A packaging company lifts cartons from its lines to pallets by hand, above shoulder height. It needs a palletizing cell: a collaborative six-axis arm on a lift column, with its gripper and a short infeed conveyor. The cell serves a pallet on either side, each brought and taken by hand truck from that side. The company runs the cells itself, and its own technicians repair them.

Cartons arrive closed, in one row, and are stacked tight, so only their tops are free. The halls are indoors, dry and dusty with card. Work runs two shifts a day. The floor may be drilled. No carton may fall if power or air fails. One person must be able to free another from the arm without tools. A failed lift motor must come out with arm and cabinet in place.

The maker is a machine builder with sheet-metal and machining shops. At this number, press tools and permanent moulds for metal are ruled out.

| Item | Target or limit |
|---|---|
| Volume | 200 cells a year |
| Carton | 630 × 315 × 245 mm, up to 20 kg |
| Pallet | 1200 × 1000 mm, 180 mm high, filled to its edges |
| Top of stack | 2.3 m above the floor |
| Rate | 6 cartons a minute |
| Placing | within 5 mm |
| Grip | 20 kg at 1.5 g |
| Height of the line's belt | 560 mm |
| Floor with both pallets | 3.5 × 3.2 m |
| Mass without pallets | 550 kg |
| Supply | 230 V, 3.5 kW; air at 6 bar, 500 Nl/min |
| Tool face | ISO 9409-1-50-4-M6 |
| Safety | stop function PL d; gaps that can trap an arm, ISO 13854 |

# The design

**What the far corner asks**

1. **Lift stroke: 570 mm.** The pallet's near edge lies 340 mm from the arm's first axis (J1), so the farthest carton's middle is 1403 mm away. After the wrist's offsets, J4 must reach 1272 mm out from J2. J4 runs 374 mm above the cups' lips: at 799 mm for the bottom layer and 2674 mm for a 2.3 m stack. A shoulder fixed midway would need √(1272² + 937²) = 1580 mm of arm. Links that long load J2 further, and J2 is already the hardest-worked joint. I take links of 810 and 710 mm, 1520 together, and let J2 travel from 1568 to 2138 mm. The far corner then needs 1486 mm at the bottom and 1380 at the top.

2. **The lift moves between layers, not between cartons.** With the lift at either end, the arm reaches both the conveyor and the layer that belongs to that height. So 200 mm/s is enough.

**Standing between two pallets**

3. **Long front and rear beams.** They leave 1160 mm between them for the 1000 mm pallet and put the feet at ±562 mm. A plain rectangular base would have to stay within the 680 mm between the pallets. The beams are 120 × 140 × 4 steel tube.

4. **Anchors, not more ballast.** A J1 brake stop twists the cell with up to 8 N m × 121 / 0.7 = 1380 N m. On a dusty floor (friction 0.3), about 430 kg, a carton included, on feet 0.96 m out holds 1210 N m. A margin of 1.5 would take 300 kg more, over the mass limit. The feet therefore have 14 mm anchor holes, and full speed is allowed only when they are used. Two 11 kg ballast plates lie at the rear.

**A lift that cannot drop**

5. **A column that slides over a fixed mast.** A carriage on an outside mast would expose its rails to card dust and fingers. Here a 200 mm square aluminium column covers a 100 × 140 × 10 steel mast with two size 25 rails. Stroke and mast height leave 207 mm between the middles of the guide blocks, so a 1380 N m stop of J2 puts 1380 / (2 × 0.207) = 3.3 kN on each. A stop of J1 puts 1380 / (4 × 0.063) = 5.5 kN across each. With the arm stretched, the mast's bending lowers the tool by under 0.8 mm.

6. **Ball screw 25 × 5, servo in line.** A belt between brake and load could break. The screw's coupling has jaws that still engage if its spider fails. Column, arm and load weigh about 1200 N. The servo gives 2π × 2.39 × 0.9 / 0.005 = 2.7 kN; with a lead of 10, its rated force would exceed the load by only 150 N. Driven back, the load makes 0.86 N m against a 3.2 N m brake.

7. **The motor leaves by the left door.** Two 60 mm risers lift the mast's bed, so servo, plate and half the coupling drop clear, slide forward and rise through a window. A 16 mm bar through the grease ports props the column at its top meanwhile.

**One joint in three sizes**

8. **A cartridge in a cast shell.** Bought joint modules would make the technicians exchange a whole joint for one bearing. Each joint has a frameless motor, strain-wave gear, crossed roller bearing, spring-applied brake and drive board around a hollow shaft.

| Axis | Asked, arm level, 20 kg | Gear rated / peak | Motor, lasting |
|---|---|---|---|
| J2 | 690 N m | 580 / 800 | 8 × 121 × 0.75 = 726 |
| J3 | 290 N m | 280 / 450 | 345 |
| J4 | about 35 N m, gripper down | 60 / 105 | 64 |

   Carton and gripper, 27 kg at 1.64 m, make 434 N m of J2's load; the arm's own weight is an estimate. J1 carries no weight about its axis. J5 and J6 carry little while the carton hangs centred.

9. **Joints that survive a brake stop.** At J1 and J2, twelve M6 output screws on a 61 mm radius hold 12 × 12.86 kN × 0.15 × 0.061 = 1410 N m by friction, just over the 1380, so a 6 mm dowel backs them. The gear bears 1530 N m for a moment. Radial screws hold each spigot in the next neck, and spring pins carry the torque.

10. **Round tubes for links.** The upper arm is 120 × 5 aluminium. A brake stop stresses its drilled end to about 36 MPa, tripled at the holes' edges; 6061-T6 yields at 240. Stiffness decides: stretched, this tube lowers the tool by about 1.6 mm.

**Holding a carton by its top**

11. **Thirty suction cups.** Clamps and forks need free sides. With 0.35 bar at the cups on a leaking carton, they pull 30 × 102 × 0.35 = 1070 N against 20 × 9.81 × 1.5 = 294 N. The ejector takes 420 Nl/min. Its suction valve is open without current. Two 7 litre receivers give 35 Nl down to 3.5 bar, which is 5 s to set the carton down.

12. **Cables inside, hose outside.** The power and signal harness runs through the joints and is tied at both ends of every cable tube. The 18 mm hose can't pass the wrist's 12 mm bore, so it runs in an outside conduit. That limits J1 and J6 to half a turn. An energy chain of R75 brings hose and harness up the column.

13. **Stopping and freeing.** A two-channel relay cuts the gate drivers, brake coils and contactors. Two hold-to-run buttons on the cabinet free one chosen arm joint, or the lift.

**Feeding it**

14. **A 1300 mm conveyor** holds two cartons. Its guides stand 330 mm apart and flare at the tail. The frame is stainless sheet and tube.

**Making 200 a year**

- Joint housings and elbow: sand-cast A356, with 2.5 mm left in the bores for turning. Sand needs no metal mould.
- Caps: moulded ABS, 1200 a year in three sizes. Only press tools and moulds for metal are ruled out.
- Column and gripper body: extrusions, whose inner walls and screw ribs come with the profile. The column's guide lands are milled, because an extrusion's twist would bind the blocks.
- Base: sawn tube and laser-cut plate, welded. The rail seats are milled after welding.
- Cabinet, brackets and conveyor frame: laser-cut and bent. Edges that hands meet are broken.
- Foot, flanges, casings, shafts, tube ends and buffer blocks: turned, with drilled or milled details.
- Guide seats and top block: milled from solid. Cable anchors: printed in PA12.
- Bought: rails, screw, servo, motors, gears, bearings, brakes, encoders, electronics, ejector, cups, drums and belt.

**Assembly and service**

1. Weld and coat the base; fit feet and ballast.
2. Build the lift aside. Lower the column over the mast, then fit the guide seats through its windows. Bolt the lift to the deck.
3. Fit panel and receivers, lower the cabinet over them, and fit the top block, the servo and the doors.
4. Build each joint aside, then the arm from foot to wrist, threading the harness as it grows. Close the caps last.
5. Fit gripper and conveyor; test brakes and stops.

With the lift at its top, all five grease nipples are reached through the doors.

**Check against the brief**

- Carton, pallet, 2.3 m stack: far corner met, 1486 of 1520 mm. Clearance between arm and cabinet at the nearest cartons: to be tested.
- A pallet on either side: missed at the rear. Cartons there lie up to 24° behind J1 on both sides, so J1 needs about 228°, and the conduit allows 180°. Before release, the conduit's loop behind the column must be lengthened to allow the 228°; its length is to be worked out, and its swing tested.
- 6 cartons a minute: to be tested. Stretched out, J2 has only 110 N m left for accelerating, so the cycle's time must be worked out first.
- Two shifts: to be tested. J2's estimated mean over a cycle is 574 N m against 580 rated, the thinnest margin here. Before release, that mean and the gear's life must be worked out from weighed parts.
- Card dust: to be tested. A wiper seals the column, but the cabinet is open round the energy chain, at the rear shell's vents and at the deck's well, where only the filter fan's outflow keeps dust out.
- Placing within 5 mm: missed. Between the guides a carton can lie (330 − 315) / 2 = 7.5 mm off the middle. Before release, one guide must be sprung, to press it against the other. The arm's share is to be tested. Mast and upper arm give up to 2.4 mm; the mast's bed, the forearm, gears and bearings add to it.
- Grip at 1.5 g: 3.6 times by calculation; to be tested on the buyer's cartons.
- Belt height: met, 560 mm.
- Floor: met, 3.08 × 2.81 of 3.5 × 3.2 m.
- Mass: estimated at 470 kg; to be weighed.
- Electricity: about (2690 + 233) / 0.9 = 3.2 of 3.5 kW at the arm's peak, if the lift stands still then, which the controller must ensure; to be tested.
- Air: met, 420 of 500 Nl/min at 6 bar.
- Tool face: met, four M6 on a 50 mm circle, 63 mm boss, 31.5 mm recess, 6 mm dowel.
- Power or air failure: designed for either alone; the 5 s is to be tested. Missed if both fail: the carton then stays only until its leaks win. A power cut can stop the plant's compressor too, so before release the cell must get a battery-backed mains supply ahead of the main switch, proven to run it until the carton is down and anyone trapped is free. Its size is to be worked out, within the limits on mass and supply.
- Stop at PL d: the relay is rated for it; the whole chain is to be validated.
- Gaps: met by the lift, 172 mm between chain bracket and roof at its lowest point, where 120 is asked. The 30 mm rubber buffers stand on 50 mm steel blocks: straight on the mast's bed they would leave 122 mm, and an overrun that squeezed them by more than 2 mm would go below 120. Even squeezed flat by the servo's full push, they leave 172 − 30 = 142 mm. The far corner still needs only √(1272² + 769²) = 1486 of 1520 mm. Missed by the arm when it folds: its tubes pass 166 − 60 − 45 = 61 mm apart. The nearest cartons need that fold, so I limit the force and not J3: the controller stops the arm before it squeezes anyone there with more than 140 N, the lowest limit in ISO/TS 15066 for a hand or an arm. Whether the joints feel so little is to be tested before release. The miss stays open until the buyer has answered whether a force limit may replace the gap.
- Freeing a person: provided without tools while the mains is on, to be tested; missed in a power cut, when nothing can lift the brakes, until that battery is fitted.
- Lift motor: the way out by the left door is met: the 150 × 84 mm servo plate passes a 170 × 110 mm window. If the lift fails low, column and arm, about 100 kg, must first be hoisted to the top; to be tested.

A trade-off I accept: a 20 kg carton must hang below the wrist, because held out level it would overload it. Still open: the elbow needs a little over 3 m of headroom at the nearest cartons of the top layer, and the buyer must be asked whether the halls have it.

The model below still lacks the battery, the longer conduit loop and the sprung guide.

design.py (build123d, millimetres) builds the pieces and their assembly, and ends with product, the parts list, where each made piece names the folder of its shop programs. Its other words: bodies: what moves as one, the first standing still; joins: how the copies of a body hold; joints: a tree, each at 0 in the pose drawn; stops: copies that meet at the end of a range; couples: gears, screws, belts and cables; cables: drawn only; order: each copy with the way it comes from, and how far; show: about six seconds of the product at work; yearly: how many are made in a year; spec: the ratings, loads, sizes and flows of such a product; drives: what moves each axis; tools: tool points with their payload. Part 1 of 6:

FILE: design.py
"""Cobot palletizer: a six-axis arm of the 20 kg class on a lift column, with suction gripper and infeed conveyor."""

from collections import defaultdict
from functools import cache
from math import cos, radians, sin, sqrt, tan

from build123d import *


# ---------------------------------------------------------------- screws and fits
PITCH = {2: 0.4, 3: 0.5, 4: 0.7, 5: 0.8, 6: 1, 8: 1.25, 10: 1.5, 12: 1.75}
CLEARANCE = {3: 3.4, 4: 4.5, 5: 5.5, 6: 6.6, 8: 9, 10: 11}
COUNTERBORE = {3: 6.2, 4: 7.5, 5: 9.5, 6: 11, 8: 14.5, 10: 17.5}
SOCKET_HEAD = {3: (5.5, 2.5), 4: (7, 3), 5: (8.5, 4), 6: (10, 5), 8: (13, 6), 10: (16, 8)}  # ISO 4762: head, key
BUTTON_HEAD = {5: (9.5, 2.75, 3), 6: (10.5, 3.3, 4), 8: (14, 4.4, 5)}  # ISO 7380: head, height, key
SUNK_HEAD, SUNK = {4: (8.96, 2.5), 5: (11.2, 3), 6: (13.44, 4)}, 0.4  # ISO 10642: head, key; how far a head lies under a round face
GRUB_KEY = {2: 0.9, 4: 2}  # ISO 4026
G18, G18_PITCH = 9.728, 0.907  # G1/8, ISO 228
SLIP, BOND, SNUG, TIGHT = 0.025, 0.04, 0.015, 0.01  # on the radius: pilots, bonded seats, seats with retaining compound, pressed seats
FINE, FREE = 0.005, 0.25  # on the radius: the locating fits that centre a gear, k6 in H7, which its screws draw home; rims that centre nothing
LEAD = 0.5  # lead-in chamfer
EDGE_BREAK = 0.3  # on the cut edges of sheet pieces that a hand meets and that are too large to tumble
CLINCH = {5: (6.4, 8.7, 2), 6: (8.7, 11, 4), 8: (10.5, 12.7, 5.5)}  # self-clinching nuts: hole, body, height
WASHERS = {  # standard, bore, outside, thickness
    "Large washer": ("large washer M8, ISO 7093", 8.4, 24, 2),
    "Push tube washer": ("hardened washer M6, 6.4 x 15 x 2", 6.4, 15, 2), "Earth lug": ("ring lug M6 with toothed washer", 6.4, 12, 2),
    "Board spacer": ("spacer sleeve 4.3 x 8 x 3", 4.3, 8, 3),
    "Main sealing washer": ("nylon sealing washer M4", 4.1, 7, 0.8), "Wrist sealing washer": ("nylon sealing washer M3", 3.1, 5.8, 0.8)}
SENSOR_HOLE = 12.5  # for M12 sensors between their nuts

# ---------------------------------------------------------------- arm joints
GAP = 3  # from a housing's mouth to the neck that its output enters
CORE_STOCK = 2.5  # what the cores leave in the bores
CAP_WALL, CAP_DRAFT, CAP_CROWN, CAP_FLOOR = 2.5, 1.5, 2, 2.5
GASKET, GASKET_SET = 3, 2  # soft foam, free and under the cap
BOARD_T, HEAD_H, TUBE_END = 1.6, 10, 13  # drive board; the encoder head's body and the cable tube's end, above the brake
RING_T, RING_Z, TUBE_BALL_Z, TUBE_BALL_W, RING_SCREW = 3, (0.5, 4), 8.5, 4, (2, 4)  # encoder rings, the cable tube's bearing, the rings' set screws
SPREADER_R, SPREADER_T, SPREADER_SEAT, GAP_PAD = 53, 3, 6, (36, 26, 3)  # under the main board: bore, wall, hold on the casing; pad under the bridge
NOSE_SEAL_W, WAVE_H, WAVE_T, WAVE_SET, SPLINE_PILOT = 4, 1.5, 0.45, 0.1, 3  # the shaft's inner seal, its wave spring, the circular spline's pilot
PIN_PLAY = 0.1  # the necks' spring pins lie in holes of H12
POSTS = 4  # brake screws, board posts and cap screws of a joint
SHAFT_FLAT, RING_FLAT, LEAD_TURN = 0.8, 1.3, 202.5  # the shaft's driving flats, and the encoder ring's; where the motor's leads come up
GEAR_BOLTS, GEAR_PILOT, OUTPUT_DOWEL = 12, 2, (6, 12)  # through the flexspline's flange; the length of its two pilots; the dowel in the circular spline
DOWEL_SLOT = (OUTPUT_DOWEL[0] + 1, OUTPUT_DOWEL[0] + 2 * TIGHT, OUTPUT_DOWEL[1] / 2 + 1)  # in the output flange: along the radius, across it, deep
BRAKE_PLATE, DISC_T, AIR_GAP, HUB_FLOAT, HUB_PLAY = 3.5, 2.5, 0.2, 0.7, 0.03  # the gap is each side of the disc, the float each end of its hub
BALL_LIP, JOURNAL_END = 2, BRAKE_PLATE + AIR_GAP - HUB_FLOAT  # the rear bearing's shoulder in the casing; how far its journal runs on behind it
STRAP_W, STRAP_T, STRAP_HEAD, STRAP_OUT = 2.5, 1, (3.5, 4.5, 4.5), 2.5  # cable ties, and how far they lie before a plug
HORN_L, HORN_LIP, HORN_GROOVE = 10, 1, (3, 1.2)  # the cable tube's tie horn: length, depth of its trough, the tie's groove
SIGNAL, THIN_LEAD, FINE_PITCH = 3, 1, 1.25  # signal cable, brake's and thermistor's leads, their plugs' poles
PLUGS = {  # what it is, length of the socket and of the plug before it, width, height, grams
    "Main board plug": ("XT60 plug and right-angle socket, 30 A, 60 A for a minute", 18, 9, 15.6, 8.4, 8),
    "Main motor plug": ("MR60 plug and right-angle socket, three poles, 30 A, 60 A for a minute", 18, 9, 21, 8.4, 11),
    "Wrist board plug": ("XT30 plug and right-angle socket, 15 A, 30 A for a minute", 14, 5, 10.2, 5.2, 3),
    "Wrist motor plug": ("MR30 plug and right-angle socket, three poles, 15 A, 30 A for a minute", 14, 5, 13.4, 5.2, 4),
    "Signal plug": ("JST GH plug and right-angle socket, latched, six poles, 1 A", 5, 2, 10.8, 4.2, 0.5),
    "Brake plug": ("JST GH plug and right-angle socket, latched, four poles, 1 A", 5, 2, 8.2, 4.2, 0.4)}
PLUG_PINS = {  # from the socket's mouth to its pins, their number, pitch and hole
    "Main board plug": (16.4, 2, 7.2, 2.7), "Main motor plug": (16, 3, 6, 2.7), "Wrist board plug": (13.1, 2, 5, 1.9), "Wrist motor plug": (13.2, 3, 3.5, 1.9)}


class Joint:
    """One size of joint. z runs from the housing's mouth to the cap, x toward the neck."""

    def __init__(self, name, **sizes):
        self.name = name
        self.__dict__.update(sizes)
        self.spline_z = 1  # the stack, from the mouth inward
        self.bearing_z = self.spline_z + self.spline_w
        self.hat_z = self.bearing_z + self.bearing_w
        self.plate_z = self.hat_z + self.hat_t
        self.casing_z = self.plate_z + self.flange_t
        self.ring_z = self.casing_z + self.flange_t
        self.ring_end = self.ring_z + self.ring_t
        self.stack_z = self.casing_z + 4 + self.winding
        self.stack_end = self.stack_z + self.stack
        self.wall_z = self.stack_end + self.winding + 2
        self.brake_z = self.wall_z + BALL_LIP + self.ball_w
        self.rear_ball_z = self.brake_z - self.ball_w
        self.encoder_z = self.brake_z + self.brake_h
        self.board_z = self.encoder_z + self.board_h
        self.post_z = self.board_z + BOARD_T
        self.post_end = self.post_z + self.post_h
        self.nose_z = self.spline_z + 1.5
        self.front_ball_z = self.casing_z + 3 - self.ball_w
        self.boss_z = self.front_ball_z - 3 - self.lip_w
        self.phase = 180 / self.bolts
        self.floor_z = self.spline_z - self.floor
        self.seal_z = self.spline_z - NOSE_SEAL_W
        self.mouth_z = self.floor_z - 2
        self.horn_tie_z = self.mouth_z - HORN_L / 2
        self.gear_seal_r = self.pilot_r + 0.5


# J1 to J3 share shaft bearings, brake, encoders and board
# snap: the snap ring's groove radius, thickness and width. cord, groove: of the O-rings. output_bolts: their number, and the first one's angle. waves: of the wave spring.
# plugs: piece, and x, y and heading of the place where its cable leaves it; the motor's lies before the lead way.
BIG_END = dict(ball="6807", ball_r=17.5, ball_R=23.5, ball_w=7, lip_R=23.5, lip_w=7, boss_r=30, hub_r=16, bore_r=13.5, nose_r=15, nose_R=18.5, floor=9.5,
               tube_r=12.5, tube_bore=10.5, tube_seat=13, tube_ball="6705", tube_R=16, brake_r=50, brake_h=22, post_r=44, post_m=4, post_h=18, stud=25,
               brake_screw=25, cap_screw=10, board_h=16, board_r=62, board_bore=15, board_flat=53, bridge_y=42, header=(-19, -19), seal_w=7, bolts=12, pins=(0, 4, 7),
               snap=(16.95, 1.5, 2.3), cord=1.5, groove=(2, 1.1), output_bolts=(12, 0), dowels=1, waves=4,
               end="Main", core=3.8, motor_lead=3.1, lead_d=9, lead_run=14, motor_plug="Main motor plug",
               plugs={"tube": ("Main board plug", 0, -18, 90), "neck": ("Main board plug", 50, 0, 0), "branch": ("Wrist board plug", 52, -17, 0),
                      "tube signal": ("Signal plug", -18, 3, 0), "neck signal": ("Signal plug", 49, 16, 0), "brake": ("Brake plug", -42, -29, 90)})
SMALL_END = dict(ball="6805", ball_r=12.5, ball_R=18.5, ball_w=7, lip_R=17.5, lip_w=5, boss_r=22, hub_r=11, bore_r=8.5, nose_r=10, nose_R=13, floor=8,
                 tube_r=7.5, tube_bore=6, tube_seat=8, tube_ball="6702", tube_R=10.5, brake_r=31.5, brake_h=14, post_r=27.5, post_m=3, post_h=10, stud=20,
                 brake_screw=16, cap_screw=8, board_h=13, board_r=39, board_bore=8, board_flat=31.5, bridge_y=25, header=(-14, -9), seal_w=4, bolts=8, pins=(0, 3),
                 snap=(12, 1.2, 1.5), cord=1, groove=(1.5, 0.75), output_bolts=(16, 11.25), dowels=0, waves=3,
                 end="Wrist", core=2.2, motor_lead=1.6, lead_d=6, lead_run=6.5, motor_plug="Wrist motor plug",
                 plugs={"tube": ("Wrist board plug", 0, -11, 90), "neck": ("Wrist board plug", 33, 2, 0),
                        "tube signal": ("Signal plug", -10, 2.5, 0), "neck signal": ("Signal plug", 29.5, -11.5, 0), "brake": ("Brake plug", -18, -28.5, 180)})
LARGE = Joint("Shoulder", r=95, wall=8, neck_r=82, neck_z=92, neck_x=116, blend=6, nose=4, rim_z=165, slant=10, top=198, cap_round=12,
              spigot_r=71, spigot_h=18, radial_m=6, radial_len=20, collar_r=73, recess_r=48,
              gear=40, ratio=121, gear_r=85, bolt_m=6, outer_r=79, outer_len=55, inner_r=61, inner_len=45, spline_r=67.5, flex_r=50.8, race_r=69.5,
              spline_w=22, bearing_w=27, hat_t=4, flange_t=5, ring_r=72, ring_t=16, casing_r=69, stator_r=64, air_r=39, rotor_seat=25, stack=42, winding=8,
              pilot_r=72, spline_seal_r=53, **BIG_END)
MIDDLE = Joint("Elbow", r=77, wall=6, neck_r=68, neck_z=77, neck_x=97, blend=5, nose=3, rim_z=147, slant=10, top=178, cap_round=11,
               spigot_r=59, spigot_h=17, radial_m=5, radial_len=16, collar_r=60, recess_r=40,
               gear=32, ratio=121, gear_r=71, bolt_m=5, outer_r=66, outer_len=45, inner_r=50, inner_len=40, spline_r=55, flex_r=40.6, race_r=57,
               spline_w=18, bearing_w=22, hat_t=4, flange_t=4, ring_r=60, ring_t=13, casing_r=56.5, stator_r=52, air_r=31, rotor_seat=22.5, stack=32, winding=8,
               pilot_r=59, spline_seal_r=43, **BIG_END)
SMALL = Joint("Wrist", r=50, wall=5, neck_r=43, neck_z=52, neck_x=66, blend=4, nose=2, rim_z=92, slant=11, top=118, cap_round=7,
              spigot_r=36, spigot_h=13, radial_m=4, radial_len=12, collar_r=38, recess_r=20,
              gear=20, ratio=101, gear_r=45, bolt_m=3, outer_r=42, outer_len=35, inner_r=31, inner_len=25, spline_r=35, flex_r=25.4, race_r=36.5,
              spline_w=12, bearing_w=16, hat_t=3, flange_t=4, ring_r=38, ring_t=10, casing_r=37, stator_r=34, air_r=20, rotor_seat=15, stack=14, winding=4,
              pilot_r=37.5, spline_seal_r=27, **SMALL_END)
RING_SLOPE = 15  # the cast back of a housing's bolt ring

# ---------------------------------------------------------------- links
UPPER_ARM, FOREARM = 810, 710
UPPER_R, UPPER_WALL, UPPER_M = 60, 5, 5  # tube and its screws
FORE_R, FORE_WALL, FORE_M = 45, 4, 4
PLUG, PLUG_PLAY, TUBE_SCREWS, TUBE_SCREW_LEN = 44, 0.1, 6, 12  # the adapters' bonded ends
TUBE_SKIM = 0.6  # bored out of the tubes' ends, which cleans up the mill's tolerance
SHOULDER_FLARE = dict(j=LARGE, tube_r=UPPER_R, wall=UPPER_WALL, m=UPPER_M, lip=8, flare=22, sleeve_r=UPPER_R, length=30)
ELBOW_FLARE = dict(j=MIDDLE, tube_r=UPPER_R, wall=UPPER_WALL, m=UPPER_M, lip=4, flare=8, sleeve_r=UPPER_R, length=12)
FORE_FLARE = dict(j=MIDDLE, tube_r=FORE_R, wall=FORE_WALL, m=FORE_M, lip=5, flare=15, sleeve_r=53, length=72)
WRIST_FLARE = dict(j=SMALL, tube_r=FORE_R, wall=FORE_WALL, m=FORE_M, lip=2, flare=6, sleeve_r=FORE_R, length=8)
KNUCKLE_R, KNUCKLE_X, KNUCKLE_WALL = 71, 86, 8  # the upper arm's cast end
UPPER_TUBE = UPPER_ARM - LARGE.neck_x - SHOULDER_FLARE["length"] - ELBOW_FLARE["length"] - KNUCKLE_X
FORE_TUBE = FOREARM - MIDDLE.neck_x - FORE_FLARE["length"] - WRIST_FLARE["length"] - SMALL.neck_x
FOOT_R, FOOT_H, FOOT_BOLT_R, FOOT_BOLTS, FOOT_PILOT, FOOT_DOWEL = 97, 28, 84, 6, 55, 8  # bolts, pilot and dowel
FOOT_SCREW = 35  # length of its radial screws and pins
FOOT_DOWEL_AT = (FOOT_BOLT_R * cos(radians(30)), FOOT_BOLT_R * sin(radians(30)))
TOOL_H, ISO_BOSS, ISO_BOSS_H, ISO_RECESS, ISO_CIRCLE, ISO_DOWEL = 31, 63, 6, 31.5, 50, 6  # tool flange ISO 9409-1-50-4-M6
CONDUIT, BAND_T, BAND_W, BAND_SLIT, SOCKET_BOLTS, SOCKET_T = 28, 10, 20, 3, 46, 4
UPPER_BANDS, FORE_BANDS = (335, 635), (195, 535)  # from J2, from J3
HOLDER = BAND_T + CONDUIT / 2 + 5  # from a tube's skin to the conduit's middle
SWING, LEAN, BEND = 2.6, 56.6, 83.2

# ---------------------------------------------------------------- gripper
SPACER_H, SPACER_R, SPACER_WALL, SPACER_TOP, SPACER_PLATE, SPACER_PLATE_T = 186, 35, 3, 10, 116, 6
SPACER_BOLTS, SPACER_HOLE = (96, 88), 17  # the grommet passes the tool cable's plug
PAD_W, PAD_L, PAD_H, PAD_WEB, PAD_SKIN, PAD_END = 294, 460, 36, 2.5, 3, 4
PAD_RIB, PAD_BOSS, PAD_GASKET, PAD_GASKET_SET = (14, 5), (12, 17), 2, 1.6  # ribs for the G1/8 ports, bosses for the screws from above
PAD_PORTS = (-142, -48, 48, 142)  # screw ports along the profile
CUP_D, CUP_H, CUP_STEM, CUP_PITCH, CUP_COLUMNS, CUP_ROWS, ROW_PITCH = 47, 66, 14, 48, 6, 5, 105
FEED_Y = (60, 20, 130, -190, -150, -30)  # where each chamber's tube enters
TUBE_LOOPS = ((-150, -30, 85), (-105, -60, 90), (-125, -100, 65), (105, -170, 45), (150, -150, 45), (175, -100, 48))
MANIFOLD, MANIFOLD_Y, MANIFOLD_FOOT = (44, 56, 50), -88, SPACER_BOLTS[0]
HOSE = 18  # vacuum hose 18 x 14, from the ejector to the manifold

# ---------------------------------------------------------------- base
BEAM_W, BEAM_H, BEAM_WALL, BEAM_R, BEAM_Z = 120, 140, 4, 8, 10
FRONT_BEAM, BASE_FRONT, BASE_REAR, BASE_W = 1420, -695, 705, 620  # the rear beam is as long as the front one
SIDE_BEAM = BASE_REAR - BASE_FRONT - 2 * BEAM_W
CROSS_BEAM, CROSS_Y = BASE_W - 2 * BEAM_W, 190
DECK_T = 10
DECK_Z = BEAM_Z + BEAM_H + DECK_T
DECK_WELL = (110, 280, -80)  # opening for the lift servo and the cables: width, length, middle
SHOE_W, SHOE_T, SHOE_TOE, SHOE_H, SHOE_HOLES, SHOE_HOLE_Z = 96, 6, 140, 112, (60, 40), 65
SHOE_SLOT, SHOE_PLATE = 13, (84, 64, 10)  # slots that level the base, and the tapped plate inside the beam
SHOE_X, SOLE_T, ANCHOR = 562, 3, (14, 105)
PALLET_STOP, PALLET_STOP_Y = (30, 80, 100), (-520, 410)  # depth, height, length; at the pallet's outer skids
BALLAST, BALLAST_T, BALLAST_Y, BALLAST_BOLTS = (280, 260), 20, 440, 200
EARTH_HOLE = (60, 250)  # in the deck
PALLET_SENSOR_Y, SENSOR_THREAD, SENSOR_FACE, SENSOR_HEAD, SENSOR_WAY = -55, 45, 5, 14, 16

# ---------------------------------------------------------------- lift
LIFT_DOWN, LIFT_UP = 330, 240  # at the bottom, the chain bracket stays 172 above the roof, and 142 with the buffers flat: ISO 13854 asks 120 for an arm
COLUMN, COLUMN_WALL, COLUMN_R, COLUMN_L, COLUMN_TOP, COLUMN_BOLT = 200, 8, 6, 1070, 1720, 84
COLUMN_Z = COLUMN_TOP - COLUMN_L
BLOCK_H, BLOCK_FLOOR, BLOCK_PORT_Z, HARNESS_X, HARNESS_WAY = 55, 10, 24, -23, 20  # the top block; the way passes the harness's plug
BED_W, BED_FRONT, BED_REAR, BED_T, BED_BOLT_X, BED_BOLT_Y = 320, -250, 110, 20, 140, (-215, -85, 85)
RISER_W, RISER_H, RISER_L = 30, 60, 340  # under the bed's two sides: room for the servo to drop out of its coupling and slide forward
MAST_W, MAST_D, MAST_WALL, MAST_R, MAST_L, MAST_CAP_T, RAIL_SEAT = 100, 140, 10, 15, 960, 12, 1
BED_Z = DECK_Z + RISER_H
MAST_Z = BED_Z + BED_T
MAST_TOP = MAST_Z + MAST_L
RAIL_W, RAIL_H, RAIL_L, RAIL_PITCH, RAIL_HOLES, RAIL_START = 23, 22, 930, 60, 16, 30  # size 25 profile rail
SLIDER_W, SLIDER_L, SLIDER_H, SLIDER_HOLES, SLIDER_TAP = 48, 84, 40, 35, 8  # its block
RAIL_X = MAST_W / 2 - RAIL_SEAT
SEAT_L, SEAT_W, SEAT_T, SEAT_BOSS, SEAT_SHOULDER, SEAT_SUNK = 56, 110, 8, 60, 7, 5  # a block's seat: its flange, its boss's width, the shoulders beside the block
SEAT_PLAY = 0.1  # between a block and each shoulder: the block's width holds 0.1 each way, the seat's 0.04
SEAT_HOLES, SEAT_DOWEL, SEAT_WINDOW = (36, 88), (8, 18), (66, 64, 6)  # its screws and dowels in the column, and the window for its boss
LAND, LAND_W, COLUMN_RIB = 1, 63, (3, 22)  # the band that is milled across the column for a seat; the ribs behind it, for the screws
SEAT_RISE = COLUMN / 2 - LAND - RAIL_X - SLIDER_H  # from a block's face to the land
STOP_PAD, BUFFER_D, BUFFER_BLOCK_H = (14, 46, 6), 30, 50
BUFFER_H = COLUMN_Z - LIFT_DOWN - MAST_Z - BUFFER_BLOCK_H
SLIDER_Z = (55, MAST_TOP - STOP_PAD[2] - SLIDER_L / 2 - LIFT_UP - COLUMN_Z)  # above the column's lower end
SCREW_D, SCREW_LEAD, SCREW_TOP, JOURNAL, HUB_SEAT, BUSH_H = 25, 5, 1100, 20, 17, 15  # ball screw 25 x 5
NUT_D, NUT_L, NUT_FLANGE, NUT_FLATS, NUT_FLANGE_T, NUT_CIRCLE = 40, 51, 62, 48, 10, 51  # DIN 69051 nut, form B
SUPPORT, SUPPORT_D, SUPPORT_T, SUPPORT_PILOT, SUPPORT_CIRCLE, SUPPORT_SEAT, LOCKNUT_H = 68, 57, 22, 30, 70, 12, 12  # FK20 support
SERVO, SERVO_L, SERVO_FLANGE, SERVO_PILOT, SERVO_SHAFT, SERVO_SHAFT_L, SERVO_CIRCLE = 80, 140, 8, 70, 19, 35, 90  # 750 W servo
HUB_D, HUB_L, JAWS, JAW_L, JAW_PLAY = 40, 25, 3, 14, 2  # jaw coupling, size 19
SERVO_PLATE, SERVO_PLATE_T, SERVO_PLATE_BOLTS = (150, 84), 12, (122, 38)  # the servo's own plate under the bed, screwed from above
SERVO_Z = BED_Z - SERVO_PLATE_T
COUPLING_Z = (SERVO_Z + SERVO_SHAFT_L, SERVO_Z + SERVO_SHAFT_L + JAW_L + JAW_PLAY)  # the ends of the two shafts
SUPPORT_FACE = COUPLING_Z[1] + HUB_L + LOCKNUT_H + SUPPORT_PILOT
SUPPORT_Z = (SUPPORT_FACE - SUPPORT_PILOT, SUPPORT_FACE + SUPPORT_T)
CARRIER, CARRIER_H, CARRIER_BOLTS = (75, 110), SUPPORT_FACE - MAST_Z, (48, 98)  # the block that holds support and servo in line
CARRIER_NOSE = BED_T + 5  # its spigot, through the bed into the servo's plate
PUSH_D, PUSH_WALL, PUSH_L, PUSH_FLOAT = 65, 12, 935, 8.5  # its screws' holes in the top block let it stand where the nut puts it
KEYS, KEY_L = {HUB_SEAT: (5, 3), SERVO_SHAFT: (6, 3.5)}, 18  # DIN 6885 A, by shaft: width and height, depth in the shaft
GRUB = (4, 6)  # the hubs' set screws, on the keys
BED_WINDOW = (170, 110, -160)  # the servo's way out, and the cables' way up: width, length, middle
GREASE_PORT, NIPPLE_Y, NIPPLE_OUT = 16, 38, 3.5  # with the lift at its top, a grease gun reaches all five nipples through the doors
NIPPLE_Z = COLUMN_TOP - PUSH_L - NUT_FLANGE_T / 2  # the ball nut's
BRACKET_W, BRACKET_L, BRACKET_H, BRACKET_T, BRACKET_TOP, BRACKET_BOLTS = 180, 195, 68, 2, 45, (84, 14)
CHAIN_W, CHAIN_T, CHAIN_PITCH, CHAIN_LINKS, CHAIN_Y, CHAIN_BOLTS = 76, 36, 25, 32, -88, 56  # y from the column's front
CHAIN_R, CHAIN_BEND_Z, CHAIN_END_Z, CHAIN_END_LINKS, POST = 75, 580, 780, 3, (92, 28, 3)  # its bend, its fixed end
PLUG_X, PLUG_Z, PLUG_HOLES = 38, 15, 26  # service socket on the bracket
BLANK, BLANK_X = (45, 32), -34  # the blanking cover beside it

# ---------------------------------------------------------------- cabinet
CABINET_W, CABINET_FRONT, CABINET_REAR, CABINET_TOP, CABINET_R, SHELL_L, SHEET = 380, -385, 645, 1195, 30, 240, 1.5
ROOF_T, SILL_T, SILL_W, FRAME_T, FRAME_W = 3, 4, 25, 3, 50
SHELL_H = CABINET_TOP - ROOF_T - DECK_Z
DOOR_W, DOOR_PLAY = CABINET_REAR - CABINET_FRONT - 2 * SHELL_L, 1.5
CABINET_Y = (CABINET_FRONT + CABINET_REAR) / 2
DOOR_SCREWS = [(y * (DOOR_W / 2 - 14), SHELL_H / 2 + z * 460) for y in (-1, 1) for z in (-1, 0, 1)]
DOOR_HOOKS, HOOK, HOOK_HEAD, HOOK_HOLE = [(y * 180, SHELL_H - 14) for y in (-1, 1)], 6, 8, 8.5  # the door hangs on them when its screws are out
HOOK_LIFT, PULL = (HOOK_HOLE - HOOK) / 2, (110, 40, 16)  # the recessed handle in the door's middle
SILL_SCREWS = [(x * (CABINET_W / 2 - 15), y) for x in (-1, 1) for y in (-90, 130, 350)]  # behind the doors
NAMEPLATE, NAMEPLATE_AT, GLAND_AT = (74, 40, 1), (-5, 920), (45, 75)  # on the front shell, from the deck
STOP_AT, SWITCH_AT, BUTTON_HOLE = (-100, 190), (-125, 330), 22.3  # on the roof; 22 mm devices, IEC 60947-5
PANEL_W, PANEL_T, PANEL_Y, PANEL_LIP, PANEL_SCREW_X = 300, 2.5, 128, 40, 110
SENSOR_Z = (COLUMN_Z - LIFT_DOWN + 10 - DECK_Z, COLUMN_Z + LIFT_UP - 10 - DECK_Z)  # lift limit switches
LIMIT_GAP = 2  # to the column; set by the nuts
LIMIT_REACH = PANEL_Y + PANEL_T - COLUMN / 2 - LIMIT_GAP
PANEL_PORT = (122, 720, 40)  # cable way through the panel: x, z, diameter
UNITS = {  # on the panel: x, z, width, height, depth
    "Controller": (0, 860, 270, 200, 110), "Arm supply": (85, 525, 105, 300, 62), "Lift drive": (-35, 520, 80, 160, 150),
    "Earth bar": (-90, 680, 104, 40, 12), "Logic supply": (85, 130, 86, 125, 128)}
AIR_UNITS = {"Ejector": (-47, 95, 110, 140, 90), "Air service unit": (100, 95, 54, 130, 60)}  # outside, on the rear shell
AIR_PORT = (35, 95, 40)  # the tubes' way through the shell
RECEIVER, RECEIVER_X, RECEIVER_Y, RECEIVER_BOLTS, RECEIVER_PORTS = (100, 900), (-112, -10), -305, 84, 40  # two of 7 litres
DIN_X, DIN_Z, DIN_L, DIN_W, DIN_H = 0, 290, 284, 35, 7.5  # top-hat rail, IEC 60715
FUSE_WAYS, FUSE_PITCH, TERMINAL_PITCH, THIRD_POLE = 4, 8, 5, 6  # the fuse block's ways, the conveyor's terminals, and a contactor's pole from its middle
DIN_UNITS = {  # x, width, height, depth
    "Breaker": ((-120,), 36, 86, 70), "Contactor": ((-78.5, -33), 45, 86, 85), "Safety relay": ((13,), 45, 100, 114), "Arm breaker": ((45,), 18, 86, 70),
    "Fuse block": ((71,), FUSE_WAYS * FUSE_PITCH, 72, 64), "Release supply": ((104,), 32, 90, 100), "Conveyor terminal block": ((129,), 16, 90, 64)}
SCREEN, SCREEN_DEPTH, SCREEN_Z, BUTTON_Z, BUTTON_X = (280, 190), 40, 860, 710, (-120, -60, 0, 60, 120)  # on the rear shell, from the deck
FAN, FAN_DEPTH, FAN_Z, INLET_Z, INLET_X, VENT_Z = 177, 50, 560, 95, -128, 300

# ---------------------------------------------------------------- conveyor and load
CONVEYOR_END, CONVEYOR_L, CONVEYOR_W, CONVEYOR_Z = -655, 1300, 532, 560
CHEEK_Z, CHEEK_H, CHEEK_T, CHEEK_LIP = 415, 162, 3, 30
DRUM_R, DRUM_IN, BAND_WIDTH, BAND_THICK = 40, 55, 516, 3  # the belt leaves 5 to each cheek, too little for a finger
AXLE_FLATS, AXLE_SLOT, GUARD = 14, 44, (510, 28.5, 4)  # take-up slots; the nip guard: length, width, depth under the belt
TAKE_UP, TAIL_OUT, LUG = 10, 20, (24, 30, 6)  # the tail drum's place in its slots, its axle's ends, and the lugs of its take-up screws
DRUM_Z = CONVEYOR_Z - BAND_THICK - DRUM_R
TABLE_L, TABLE_T, TABLE_LIP, TABLE_SCREWS = 1040, 3, 50, (-400, 0, 400)
TABLE_Z = CONVEYOR_Z - BAND_THICK - 0.2
LEG, LEG_WALL, LEG_Z, LEG_TOP, LEG_IN, LEG_BOLT_Z, TIE, TIE_Z = 50, 4, 50, 570, 108, (455, 535), 40, 185
LEG_ACCESS = 16  # for the screws' heads, in the leg's outer wall
GUIDE_X, GUIDE_Z, GUIDE_H, GUIDE_T, GUIDE_L = 165, 660, 46, 12, 1270
FLARE_Y, FLARE = -300, 15  # the guides open toward the tail, to a mouth of 510
BACKING_H, BACKING_T, BACKING_R = 30, 6, 9  # the steel bar behind each guide
GUIDE_SCREWS, FLARE_SCREWS, GUIDE_SLOT = (600, 205, -35), (130, 260), 12  # along the guide, and along its flare; the slots let the plastic grow
MOUTH_STAY_Z, MOUTH_SCREW = 545, 10  # the stay at the guides' mouth: its lower end, and its screw from the tail
STAY_W, STAY_T, STAYS, STAY_KNEE, STAY_BOLT_Z = 40, 6, (-270, 445), 607, (450, 490)
SPARE_Y, SPARE_Z = 192, (438, 567)  # a seat for a sensor's bracket, closed by its screws
STOP_TOP, STOP_W, STOP_FACE, STOP_BOLT_Z = 805, CONVEYOR_W + 2 * CHEEK_T, CONVEYOR_L / 2 + 4.5, (480, 550)
JUNCTION, JUNCTION_FLOOR, EYE, EYE_Z = (56, 140, 48), 3, (34, 56, 30), 700
CARTON, CARTON_PLAY = (630, 315, 245), 1
PALLET, PALLET_X, PALLET_Y, STACK_AT = (1200, 1000, 180), -1540, -555, (120, 30)


# ================================================================ shared features
UP = (Align.CENTER, Align.CENTER, Align.MIN)
DOWN = (Align.CENTER, Align.CENTER, Align.MAX)
FLIP = Rot(180, 0, 0)


def profile(*corners):
    """Half section of a round piece, from corners (r, z) or (r, z, chamfer)."""
    points = []
    for k, corner in enumerate(corners):
        here = Vector(*corner[:2])
        neighbours = (corners[k - 1], corners[(k + 1) % len(corners)])
        points += [here + (Vector(*other[:2]) - here).normalized() * corner[2] for other in neighbours] if len(corner) == 3 else [here]
    return Plane.XZ * Face(Wire.make_polygon(points))


def annulus(inner, outer, z0, z1, edge=0.3):
    corners = (inner, z0), (outer, z0), (outer, z1), (inner, z1)
    return profile(*[(*corner, edge) if edge else corner for corner in corners])


def strip(points, thickness, radius, plane=Plane.XY):
    """Section of bent sheet along its middle line, with that inside radius."""
    with BuildSketch(plane) as section:
        with BuildLine():
            FilletPolyline(*points, radius=radius + thickness / 2)
        trace(line_width=thickness)
    return section.sketch


def break_edges(sheet, thickness, size):
    """Chamfers the cut edges on both sides of a sheet piece, but for its screws' and clinch nuts' holes. A size of 0 leaves the piece as cut."""
    if size:
        normals = defaultdict(list)
        for face in sheet.faces():
            for edge in face.edges():
                normals[edge].append(face.normal_at(edge @ 0.5))
        square = [edge for edge, sides in normals.items() if abs(sides[0].dot(sides[-1])) < 0.1 and abs(edge.length - thickness) > 0.001]
        chamfer([edge for edge in square if not edge.is_closed or 2 * edge.radius > SENSOR_HOLE], size)


def box_section(width, height, wall, radius, plane=Plane.XY):
    with BuildSketch(plane) as section:
        RectangleRounded(width, height, radius)
        RectangleRounded(width - 2 * wall, height - 2 * wall, radius - wall, mode=Mode.SUBTRACT)
    return section.sketch


def flatted(radius, z, flat=SHAFT_FLAT):
    """Section of a shaft end with its driving flat."""
    with BuildSketch(Plane.XY.offset(z)) as section:
        Circle(radius)
        with Locations((radius, 0)):
            Rectangle(2 * flat, 2 * radius, mode=Mode.SUBTRACT)
    return section.sketch


def drill(diameter, depth):
    Cylinder(diameter / 2, depth, align=DOWN, mode=Mode.SUBTRACT)


def tap(m, depth):
    """A blind thread, drilled three pitches deeper."""
    drill(m, depth)
    drill(m - PITCH[m], depth + 3 * PITCH[m])


def slot(length, width, depth, radius, places):
    """Along each place's x."""
    with BuildSketch(*places) as slots:
        RectangleRounded(length, width, radius)
    extrude(slots.sketch, -depth, mode=Mode.SUBTRACT)


def countersink(places, m, depth):
    """Holes for ISO 10642 screws; each place is the top of a head."""
    head, clear = SUNK_HEAD[m][0] / 2, CLEARANCE[m] / 2
    for place in places:
        revolve(place * profile((0, 1), (head + 1, 1), (clear, clear - head), (clear, -depth), (0, -depth)), Axis(place), mode=Mode.SUBTRACT)


def circle_of(radius, count, z=0, phase=0):
    return [Rot(0, 0, phase + 360 * k / count) * Pos(radius, 0, z) for k in range(count)]


def spokes(radius, count, z, phase=0):
    """Places round a barrel, each with its z pointing outward."""
    return [place * Rot(0, 90, 0) for place in circle_of(radius, count, z, phase)]


def corners_of(width, length, z=0):
    return [Pos(x * width / 2, y * length / 2, z) for x in (-1, 1) for y in (-1, 1)]


def flipped(places):
    return [place * FLIP for place in places]


def within(frame, places):
    return [frame * place for place in places]


def facing(origin, z_dir, x_dir):
    return Plane(origin, x_dir=x_dir, z_dir=z_dir).location


def key_socket(key, top, depth):
    with BuildSketch(Plane.XY.offset(top)) as hexagon:
        RegularPolygon(key / 2, 6, major_radius=False)
    return extrude(hexagon.sketch, -depth, mode=Mode.SUBTRACT)


@cache
def make_screw(standard):
    """ISO 4762, 7380 or 10642, such as "ISO4762 M6x20"."""
    kind, size = standard.split(" M")
    m, length = map(int, size.split("x"))
    shank = [(0, -length), (m / 2, -length, m / 10)]
    if kind == "ISO4762":
        (head, key), top = SOCKET_HEAD[m], m
        outline = [(m / 2, 0), (head / 2, 0), (head / 2, top, m / 10)]
    elif kind == "ISO7380":
        head, top, key = BUTTON_HEAD[m]
        outline = [(m / 2, 0), (head / 2, 0), (head / 2, 0.15 * top), (0.42 * head, 0.55 * top), (0.27 * head, top)]
    else:
        (head, key), top = SUNK_HEAD[m], 0
        outline = [(m / 2, (m - head) / 2), (head / 2, 0)]
    with BuildPart() as screw:
        revolve(profile(*shank, *outline, (0, top)), Axis.Z)
        key_socket(key, top, 0.45 * m)
    return screw.part


def make_washer(name):
    bore, outside, thickness = WASHERS[name][1:]
    with BuildPart() as washer:
        Cylinder(outside / 2, thickness, align=UP)
        Hole(bore / 2)
    return washer.part


def make_clinch_nut(m):
    hole, body, height = CLINCH[m]
    with BuildPart() as nut:
        revolve(profile((m / 2, -0.9), (hole / 2, -0.9), (hole / 2, 0), (body / 2, 0), (body / 2, height), (m / 2, height)), Axis.Z)
    return nut.part


def make_nut_plate(size, holes):
    """Tapped M8, welded inside a tube whose wall is too thin for the thread"""
    with BuildPart() as plate:
        with BuildSketch():
            RectangleRounded(*size[:2], 5)
            with Locations(*holes):
                Circle(4, mode=Mode.SUBTRACT)
        extrude(amount=size[2])
    return plate.part


def make_dowel(diameter, length):
    with BuildPart() as dowel:
        revolve(profile((0, 0), (diameter / 2, 0, diameter / 10), (diameter / 2, length, diameter / 10), (0, length)), Axis.Z)
    return dowel.part


def make_spring_pin(diameter, length):
    """Coiled, ISO 8748, as squeezed into its hole."""
    with BuildPart() as pin:
        revolve(annulus(diameter / 4, (diameter + PIN_PLAY) / 2 + TIGHT, -length, 0, 0.4), Axis.Z)
    return pin.part


def make_grub_screw(m, length):  # ISO 4026
    with BuildPart() as screw:
        revolve(profile((0, -length), (m / 2, -length, 0.15 * m), (m / 2, 0), (0, 0)), Axis.Z)
        key_socket(GRUB_KEY[m], 0, m / 2)
    return screw.part


# ================================================================ joints: housing and cap
def neck_of(j):
    """The face of a housing's neck, z pointing out of it."""
    return facing((j.neck_x, 0, j.neck_z), (1, 0, 0), (0, 0, 1))


def rim_of(j, above=0):
    """The slanted seam between housing and cap."""
    return Plane((0, 0, j.rim_z), x_dir=(cos(radians(j.slant)), 0, sin(radians(j.slant))), z_dir=(-sin(radians(j.slant)), 0, cos(radians(j.slant)))).offset(above)


def gear_bolts(j, z):
    """Through the output bearing's outer ring, the flexspline, the adapter plate and the casing, into the housing."""
    return circle_of(j.outer_r, GEAR_BOLTS, z, 180 / GEAR_BOLTS)


def output_bolts(j, z):
    """Through the output flange and the circular spline, into the output bearing's inner ring."""
    count, first = j.output_bolts
    return circle_of(j.inner_r, count, z, first)


def output_dowels(j, z):
    return circle_of(j.inner_r, j.dowels, z, j.phase)


def radial_screws(j, radius):
    """The screws that hold a spigot in a neck whose face is z = 0."""
    return [spot for k, spot in enumerate(spokes(radius, j.bolts, -j.spigot_h / 2, j.phase)) if k not in j.pins]


def radial_pins(j, radius):
    """The spring pins between them, which carry the torque without play. They fit one way round only, and are driven on inward to part the joint"""
    return [spot for k, spot in enumerate(spokes(radius, j.bolts, -j.spigot_h / 2, j.phase)) if k in j.pins]


def neck_heads(j, face, outside):
    return within(face, radial_screws(j, outside - SUNK))


def neck_socket(j, face, outside):
    """Bores a neck for a spigot, and drills it for the radial screws and pins."""
    bore = profile((0, 0), (j.spigot_r + LEAD, 0), (j.spigot_r, -LEAD), (j.spigot_r, -j.spigot_h - 1), (0, -j.spigot_h - 1))
    revolve(face * bore, Axis(face), mode=Mode.SUBTRACT)
    countersink(neck_heads(j, face, outside), j.radial_m, outside - j.spigot_r + 1)
    with Locations(*within(face, radial_pins(j, outside + 1))):
        drill(j.radial_m + PIN_PLAY, outside - j.spigot_r + 2)


@cache
def housing_skin(j, over=12):
    """Barrel and neck with their blend, longer at all three ends."""
    with BuildPart() as skin:
        with Locations((0, 0, -over)):
            Cylinder(j.r, j.top + 2 * over, align=UP, rotation=(0, 0, 180))
        with BuildSketch(Plane(neck_of(j)).offset(over)):
            Circle(j.neck_r)
        extrude(amount=-j.neck_x - over)
        fillet(skin.edges(Select.NEW), j.blend)
    return skin.part


@cache
def housing_room(j, over=40):
    """What the core leaves: the barrel's room with the bolt ring, and the neck's, which opens into it behind the ring"""
    back = lambda r: j.ring_end + (r - j.ring_r) * tan(radians(RING_SLOPE))
    front, ring, rear = j.gear_r - CORE_STOCK, j.ring_r - CORE_STOCK, j.r - j.wall
    with BuildPart() as room:
        with BuildSketch(Plane(neck_of(j)).offset(over)):
            Circle(j.spigot_r - CORE_STOCK)
        extrude(amount=-j.neck_x - over)
        revolve(profile((0, 0), (j.r, 0), (j.r, back(j.r)), (ring, back(ring)), (0, back(ring))), Axis.Z, mode=Mode.SUBTRACT)
        revolve(profile((0, -over), (front, -over), (front, j.ring_z - CORE_STOCK - 1, 1.5), (ring, j.ring_z - CORE_STOCK), (ring, back(ring)),
                        (rear, back(rear), 2), (rear, j.top + over), (0, j.top + over)), Axis.Z)
    return room.part


def housing_bore(j):
    """The turned mouth: seat of seal and main bearing, and the bolt ring."""
    return [(j.gear_r + 1, 0), (j.gear_r, 1), (j.gear_r, j.ring_z), (j.ring_r + LEAD, j.ring_z), (j.ring_r, j.ring_z + LEAD), (j.ring_r, j.ring_end + 1)]


def make_housing(j):
    with BuildPart() as housing:
        add(housing_skin(j))
        split(bisect_by=rim_of(j), keep=Keep.BOTTOM)
        split(bisect_by=Plane(neck_of(j)), keep=Keep.BOTTOM)
        split(bisect_by=Plane.XY, keep=Keep.TOP)
        add(housing_room(j), mode=Mode.SUBTRACT)
        revolve(profile((0, 0), *housing_bore(j), (0, j.ring_end + 1)), Axis.Z, mode=Mode.SUBTRACT)
        revolve(profile((j.r - j.nose, 0), (j.r + 1, 0), (j.r + 1, j.nose + 1)), Axis.Z, mode=Mode.SUBTRACT)
        neck_socket(j, neck_of(j), j.neck_r)
        with Locations(*flipped(gear_bolts(j, j.ring_z))):
            drill(j.bolt_m, j.ring_t + j.bolt_m)
    return housing.part


def cap_form(j, inset=0):
    """The cap's outside, or its room, down past the seam."""
    low = j.rim_z - j.r * tan(radians(j.slant)) - 4
    foot, edge, top = j.r - inset, j.top - CAP_CROWN - inset, j.top - inset
    shoulder, flat = foot - (edge - low) * tan(radians(CAP_DRAFT)), j.post_r + 2.2 * j.post_m
    with BuildSketch(Plane.XZ) as half:
        with BuildLine():
            Polyline((flat, top), (0, top), (0, low), (foot, low), (shoulder, edge))
            TangentArc((flat, top), (shoulder, edge), tangent=(1, 0))
        make_face()
        fillet(half.vertices().sort_by_distance((shoulder, edge))[0], j.cap_round - inset)
    with BuildPart() as form:
        revolve(Rot(0, 0, 180) * half.sketch, Axis.Z)
    return form.part


def post_places(j, z):
    return circle_of(j.post_r, POSTS, z, 45)


def cap_room(j):
    """The cap's inside, with the four screw bosses standing in it"""
    radius, height = COUNTERBORE[j.post_m] / 2 + 2, j.top - CAP_WALL - j.post_end
    with BuildPart() as room:
        add(cap_form(j, CAP_WALL))
        with Locations(*post_places(j, j.post_end)):
            Cone(radius, radius + height * tan(radians(CAP_DRAFT)), height, align=UP, mode=Mode.SUBTRACT)
        fillet(room.edges(Select.LAST).filter_by(GeomType.CIRCLE).group_by(Axis.Z)[-1].filter_by(lambda edge: edge.radius < 2 * radius), 0.8)
    return room.part


def cap_holes(j):
    """Counterbored holes, drafted for the cavity's pins."""
    radius, clear, depth = COUNTERBORE[j.post_m] / 2, CLEARANCE[j.post_m] / 2, j.top + 1 - j.post_end
    with BuildPart() as pin:
        revolve(profile((0, 0), (clear, 0), (clear, CAP_FLOOR), (radius, CAP_FLOOR), (radius + depth * tan(radians(CAP_DRAFT)), depth), (0, depth)), Axis.Z)
    with BuildPart() as holes:
        with Locations(*post_places(j, j.post_end)):
            add(pin.part)
    return holes.part


def make_cap(j):
    with BuildPart() as cap:
        add(cap_form(j))
        add(cap_room(j), mode=Mode.SUBTRACT)
        split(bisect_by=rim_of(j, GASKET_SET), keep=Keep.TOP)
        add(cap_holes(j), mode=Mode.SUBTRACT)
    return cap.part


def make_gasket(j):
    """Oval"""
    stretch = 2 * j.r * (1 / cos(radians(j.slant)) - 1)
    with BuildPart() as gasket:
        with BuildSketch():
            SlotCenterToCenter(stretch, 2 * (j.r - 0.3))
            SlotCenterToCenter(stretch, 2 * (j.r - j.wall + 1), mode=Mode.SUBTRACT)
        extrude(amount=GASKET)
    return gasket.part


# ================================================================ joints: turned pieces
def gear_bolt_holes(j, z, depth):
    with Locations(*gear_bolts(j, z)):
        drill(CLEARANCE[j.bolt_m], depth)


def seal_groove(j, radius, face, inward):
    """Half section of an O-ring's groove from that radius outward, in a face whose metal lies above it (1) or below (-1). It squeezes the cord by a quarter."""
    width, depth = j.groove
    return annulus(radius, radius + width, face, face + inward * depth, None)


def make_motor_casing(j):
    """Cup for the stator and the rear bearing, whose outer ring lies between its lip and the brake on its back. At J1 to J3 the heat spreader sits on its end."""
    pilot, flange, lip = j.ring_r - FREE, j.gear_r - FREE, j.ball_R - BALL_LIP
    seat, step = j.ball_R + FINE, j.brake_z - SPREADER_SEAT - 0.5
    end = [(j.casing_r, step, LEAD), (SPREADER_R - SLIP, step), (SPREADER_R - SLIP, j.brake_z, LEAD)] if j is not SMALL else [(j.casing_r, j.brake_z, 1)]
    with BuildPart() as casing:
        revolve(profile((j.stator_r, j.casing_z, LEAD), (flange, j.casing_z, 0.3), (flange, j.ring_z, 0.3), (pilot, j.ring_z), (pilot, j.ring_z + 5, 0.3),
                        (j.casing_r, j.ring_z + 5), *end,
                        (seat, j.brake_z, LEAD), (seat, j.rear_ball_z), (lip, j.rear_ball_z), (lip, j.wall_z, 0.3),
                        (j.stator_r - 1, j.wall_z), (j.stator_r - 1, j.stack_end), (j.stator_r, j.stack_end)), Axis.Z)
        gear_bolt_holes(j, j.ring_z, j.flange_t)
        with Locations(*circle_of(j.post_r, POSTS, j.brake_z)):
            drill(j.post_m, j.brake_z - j.wall_z)
        with Locations(lead_way(j, j.brake_z)):  # the stator's leads go through it bare, and get their plug afterwards
            drill(j.lead_d + 0.5, j.brake_z - j.wall_z)
    return casing.part


def lead_way(j, z):
    """Where the motor's and the brake's leads come up to the board."""
    return Rot(0, 0, LEAD_TURN) * Pos(j.post_r + 1, 0, z)

def lead_notch(j, wider=0):
    """The lead way, open to the outside: brake, encoder head and board come off past the plugged leads."""
    with BuildSketch() as notch:
        with Locations(lead_way(j, 0) * Pos(j.board_r / 2, 0)):
            SlotCenterToCenter(j.board_r, j.lead_d + wider)
    return notch.sketch


def make_adapter_plate(j):
    """Wall between motor and gear, with the lip seal and the front bearing, whose outer ring floats on a wave spring.
    Its spigot enters the flexspline's flange, and its pilot is a light press fit in the casing; both are turned in one chucking with the bearing's seat."""
    flange, pilot, land, back = j.gear_r - FREE, j.stator_r + TIGHT, j.ball_r + 2, j.front_ball_z + j.ball_w
    spigot, face, seat = j.pilot_r - FINE, j.plate_z - GEAR_PILOT, j.ball_R + FINE
    with BuildPart() as plate:
        revolve(profile((j.lip_R, j.boss_z, LEAD), (j.boss_r, j.boss_z, LEAD), (j.boss_r, face), (spigot, face, 0.3), (spigot, j.plate_z),
                        (flange, j.plate_z, 0.3), (flange, j.casing_z, 0.3), (pilot, j.casing_z), (pilot, back, LEAD),
                        (seat, back, LEAD), (seat, j.front_ball_z - WAVE_H), (land, j.front_ball_z - WAVE_H), (land, j.boss_z + j.lip_w),
                        (j.lip_R, j.boss_z + j.lip_w)), Axis.Z)
        revolve(seal_groove(j, j.gear_seal_r, j.plate_z, 1), Axis.Z, mode=Mode.SUBTRACT)
        gear_bolt_holes(j, j.casing_z, j.flange_t)
    return plate.part


def shaft_flats(j):
    """From, to and depth, for the wave generator, the brake's disc and the encoder ring, which stops on a shoulder of its own."""
    ring = j.encoder_z + RING_Z[0]
    return (j.nose_z, j.bearing_z - 2, SHAFT_FLAT), (j.brake_z + JOURNAL_END, ring, SHAFT_FLAT), (ring, ring + RING_T, RING_FLAT)


def snap_groove(j, stock=0):
    """Half section of the snap ring's groove, behind the rear bearing."""
    (floor, thickness, _), journal = j.snap, j.ball_r + TIGHT / 2 + stock
    return annulus(floor, journal, j.brake_z, j.brake_z + thickness + 0.1, None)


def make_motor_shaft(j, stock=0):
    """The journals are ground to k5, and the wave generator's seat with them; the front one, which the seal runs on, is hardened.
    The nose runs in the output flange's seal. The rear bearing lies between the collar and a snap ring. stock: what turning leaves."""
    hub, journal, collar, seat, lead = j.hub_r - SNUG, j.ball_r + TIGHT / 2 + stock, j.ball_r + 1.5, j.rotor_seat - BOND, LEAD + stock
    front, end, nose, tip = j.front_ball_z + j.ball_w, shaft_flats(j)[-1][1], j.nose_r + stock, j.seal_z + 0.5
    cam, rear = j.hub_r - TIGHT + stock, j.brake_z + JOURNAL_END
    with BuildPart() as shaft:
        revolve(profile((j.bore_r, tip), (nose, tip, lead), (nose, j.nose_z), (cam, j.nose_z, 0.3 + stock), (cam, j.bearing_z - 1), (journal, j.bearing_z - 1, lead),
                        (journal, front), (collar, front), (collar, j.stack_z - 3),
                        (seat + 1.5, j.stack_z - 3, 0.3), (seat + 1.5, j.stack_z), (seat, j.stack_z), (seat, j.stack_end, LEAD), (collar, j.stack_end),
                        (collar, j.rear_ball_z), (journal, j.rear_ball_z),
                        (journal, rear, 0.3 + stock), (hub, rear), (hub, end, 0.3), (j.bore_r, end)), Axis.Z)
        revolve(snap_groove(j, stock), Axis.Z, mode=Mode.SUBTRACT)
        for start, stop, depth in shaft_flats(j):
            with Locations((j.hub_r, 0, start)):
                Box(2 * depth, 2 * j.hub_r, stop - start, align=UP, mode=Mode.SUBTRACT)
    return shaft.part


def output_bolt_z(j):
    return j.bearing_z + 2 * j.bolt_m - j.inner_len


def make_output_flange(j):
    """Carries the circular spline, runs in the mouth seal, holds the seal on the shaft's nose, and enters the next neck.
    The pilot alone centres it on the spline; the dowel only clocks it and takes torque, and is free along the radius in its slot."""
    end, spigot = -GAP - j.spigot_h, j.spigot_r - SLIP
    with BuildPart() as flange:
        revolve(profile((j.recess_r, end, 1), (spigot, end, 1), (spigot, -GAP), (j.neck_r - 1, -GAP, 0.3), (j.neck_r - 1, -0.6, 0.3), (j.collar_r, -0.6),
                        (j.collar_r, j.seal_w + 1, 1), (j.spline_r, j.seal_w + 1, LEAD), (j.spline_r, j.spline_z), (j.nose_R, j.spline_z, 0.3),
                        (j.nose_R, j.seal_z), (j.tube_seat, j.seal_z), (j.tube_seat, j.floor_z, 0.3), (j.recess_r, j.floor_z)), Axis.Z)
        revolve(seal_groove(j, j.spline_seal_r, j.spline_z, -1), Axis.Z, mode=Mode.SUBTRACT)
        with Locations(*flipped(output_bolts(j, end))):
            drill(COUNTERBORE[j.bolt_m], output_bolt_z(j) - end)
            drill(CLEARANCE[j.bolt_m], j.spline_z - end)
        for dowel in output_dowels(j, j.spline_z):
            with BuildSketch(dowel):
                SlotOverall(*DOWEL_SLOT[:2])
            extrude(amount=-DOWEL_SLOT[2], mode=Mode.SUBTRACT)
        with Locations(*within(Pos(0, 0, -GAP), radial_screws(j, spigot))):
            tap(j.radial_m, j.radial_len - (j.neck_r - j.spigot_r) + 2)
        with Locations(*within(Pos(0, 0, -GAP), radial_pins(j, spigot))):
            drill(j.radial_m + PIN_PLAY, spigot - j.recess_r + 1)
    return flange.part


def tube_collar(j):
    return j.tube_seat + 1.7


def horn_groove(j):
    """Half section of the groove that keeps the tie on the cable tube's horn."""
    (width, depth), collar = HORN_GROOVE, tube_collar(j)
    return annulus(collar - depth, collar, j.horn_tie_z - width / 2, j.horn_tie_z + width / 2, None)


def make_cable_tube(j):
    """Turns with the output: guards the harness from the rotor, and brings the output's angle back to the encoder, in whose head its end has a bearing.
    Past the flange it is cut away to a horn, to which the harness is tied; that lies on +x, where the next housing's neck is open."""
    seat, collar, end, tip = j.tube_seat - SNUG, tube_collar(j), j.encoder_z + TUBE_END, j.mouth_z - HORN_L
    with BuildPart() as tube:
        revolve(profile((j.tube_bore, tip), (collar, tip), (collar, j.floor_z), (seat, j.floor_z), (seat, j.seal_z),
                        (j.tube_r - TIGHT / 2, j.seal_z + 1), (j.tube_r - TIGHT / 2, end, 0.3), (j.tube_bore, end)), Axis.Z)
        revolve(horn_groove(j), Axis.Z, mode=Mode.SUBTRACT)
        with Locations((j.tube_bore - HORN_LIP, 0, tip)):
            Box(2 * collar, 2 * collar, HORN_L, align=(Align.MAX, Align.CENTER, Align.MIN), mode=Mode.SUBTRACT)
    return tube.part


def on_horn(j, side):
    """x and y of a 48 V core (side -1 or 1) or of the signal cable (0), where they lie side by side in the horn's trough."""
    y, reach = side * (j.core + SIGNAL) / 2, j.tube_bore - (j.core if side else SIGNAL) / 2
    return sqrt(reach ** 2 - y ** 2), y


def make_heat_spreader(j):
    """Takes the main board's heat down to the motor casing, on which it slides with thermal paste. z = 0 is the brake's back."""
    low, top, outside = -j.brake_h - SPREADER_SEAT, HEAD_H + SPREADER_T, SPREADER_R + SPREADER_T
    with BuildPart() as spreader:
        revolve(profile((SPREADER_R, low, LEAD), (outside, low, 0.3), (outside, top, LEAD), (j.tube_R + 4, top, 0.3), (j.tube_R + 4, HEAD_H), (SPREADER_R, HEAD_H)),
                Axis.Z)
        with Locations(*post_places(j, top)):
            drill(CLEARANCE[j.post_m], SPREADER_T)
        with Locations((*j.header, top)):
            drill(9, SPREADER_T)
        with Locations(lead_way(j, top) * Pos(-4.5, 0)):  # passes the motor's plug
            drill(23, SPREADER_T)
    return spreader.part


def board_holes(j):
    return [place.position for place in post_places(j, 0)]


def make_drive_board(j):
    """The bare board, with ways for the harness and for the motor's and brake's leads."""
    with BuildPart() as board:
        with BuildSketch():
            Circle(j.board_r)
            Circle(j.board_bore, mode=Mode.SUBTRACT)
            with Locations(*board_holes(j)):
                Circle((j.post_m + 0.3) / 2, mode=Mode.SUBTRACT)
            for name, spot in plug_places(j).values():
                if name in PLUG_PINS:
                    inward, poles, pitch, hole = PLUG_PINS[name]
                    with Locations(spot * Pos(-PLUGS[name][2] - inward, 0)), GridLocations(0, pitch, 1, poles):
                        Circle(hole / 2, mode=Mode.SUBTRACT)
            add(lead_notch(j, 1), mode=Mode.SUBTRACT)
            with Locations((j.board_flat, 0)):
                Rectangle(j.board_r, 2 * j.board_r, align=(Align.MIN, Align.CENTER), mode=Mode.SUBTRACT)
        extrude(amount=BOARD_T)
    return board.part


def plug_places(j):
    """The board's plugs: piece and place, x along the cable as it leaves."""
    hole = lead_way(j, 0).position
    plugs = {**j.plugs, "motor": (j.motor_plug, hole.X, hole.Y + j.lead_run, -90)}
    return {use: (name, Pos(x, y) * Rot(0, 0, heading)) for use, (name, x, y, heading) in plugs.items()}


def board_ties(j):
    """For the cables that go down the tube: the middle of each tie on the board, x along the cables, and their width and diameter."""
    ties = {}
    for use, diameter in (("tube", j.core), ("tube signal", SIGNAL)):
        name, spot = plug_places(j)[use]
        height, pitch = max(PLUGS[name][4] / 2, diameter / 2 + STRAP_T + 0.1), PLUG_PINS[name][2] if name in PLUG_PINS else 0
        ties[use] = spot * Pos(STRAP_OUT, 0, height), pitch + diameter, diameter
    return ties


def anchor_top(j):
    return j.post_h - 0.2


def make_cable_anchor(j):
    """Stands on the board round two of its posts, under the cap's bosses. The harness is tied to its two pads, and the 48 V plug can't back out past the wider."""
    hole, post = SOCKET_HEAD[j.post_m][0] / sqrt(3) + 0.2, j.post_r * cos(radians(45))
    (cores, width, _), (signal, *_) = board_ties(j).values()
    deck, sleeves = PLUGS[j.plugs["tube"][0]][4] + 0.3, [(x * post, -post) for x in (-1, 1)]
    with BuildPart() as anchor:
        with BuildSketch(Plane.XY.offset(deck)):
            with Locations((0, -post)):
                Rectangle(2 * post, 2 * j.post_m)
                Rectangle(width, post + signal.position.Y + SIGNAL / 2, align=(Align.CENTER, Align.MIN))
            with Locations((0, signal.position.Y)):
                Rectangle(STRAP_OUT - 0.3 - signal.position.X, SIGNAL, align=(Align.MAX, Align.CENTER))
            with Locations(*sleeves):
                Circle(hole + 1.3)
                Circle(hole, mode=Mode.SUBTRACT)
        extrude(amount=anchor_top(j) - deck)
        with BuildSketch():
            with Locations(*sleeves):
                Circle(hole + 1.3)
                Circle(hole, mode=Mode.SUBTRACT)
            Rectangle(2 * post, 4 * post, mode=Mode.INTERSECT)
        extrude(amount=deck)
        for tie, across, diameter in board_ties(j).values():
            with Locations(tie * Pos(0, 0, diameter / 2)):
                Box(2 * (STRAP_OUT - 0.3), across, deck - tie.position.Z - diameter / 2, align=UP)
    return anchor.part


# ================================================================ joints: bought pieces
def make_stator(j):
    r, back = j.stator_r - BOND, j.stack_end + j.winding
    with BuildPart() as stator:
        revolve(profile((j.air_r, j.stack_z), (j.air_r + 1.5, j.stack_z), (j.air_r + 1.5, j.stack_z - j.winding, 2), (r - 2.5, j.stack_z - j.winding, 2),
                        (r - 2.5, j.stack_z), (r, j.stack_z),
                        (r, j.stack_end), (r - 2.5, j.stack_end), (r - 2.5, back, 2), (j.air_r + 1.5, back, 2), (j.air_r + 1.5, j.stack_end),
                        (j.air_r, j.stack_end)), Axis.Z)
    return stator.part


def make_rotor(j):
    with BuildPart() as rotor:
        revolve(annulus(j.rotor_seat, j.air_r - 0.6, j.stack_z, j.stack_end), Axis.Z)
    return rotor.part


def race(radius, middle, size):
    """The line between a bearing's rings, with the track of its rollers."""
    return [(radius, middle - size), (radius + size, middle), (radius, middle + size)]


def make_ball_ring(bore_r, outside_r, width, outer):
    depth = outside_r - bore_r
    split_r, edge_r = bore_r + round(0.32 * depth, 1) + 0.05 * outer, outside_r if outer else bore_r
    with BuildPart() as ring:
        revolve(profile((edge_r, 0, 0.3), (split_r, 0), *race(split_r, width / 2, 0.3 * depth), (split_r, width), (edge_r, width, 0.3)), Axis.Z)
    return ring.part
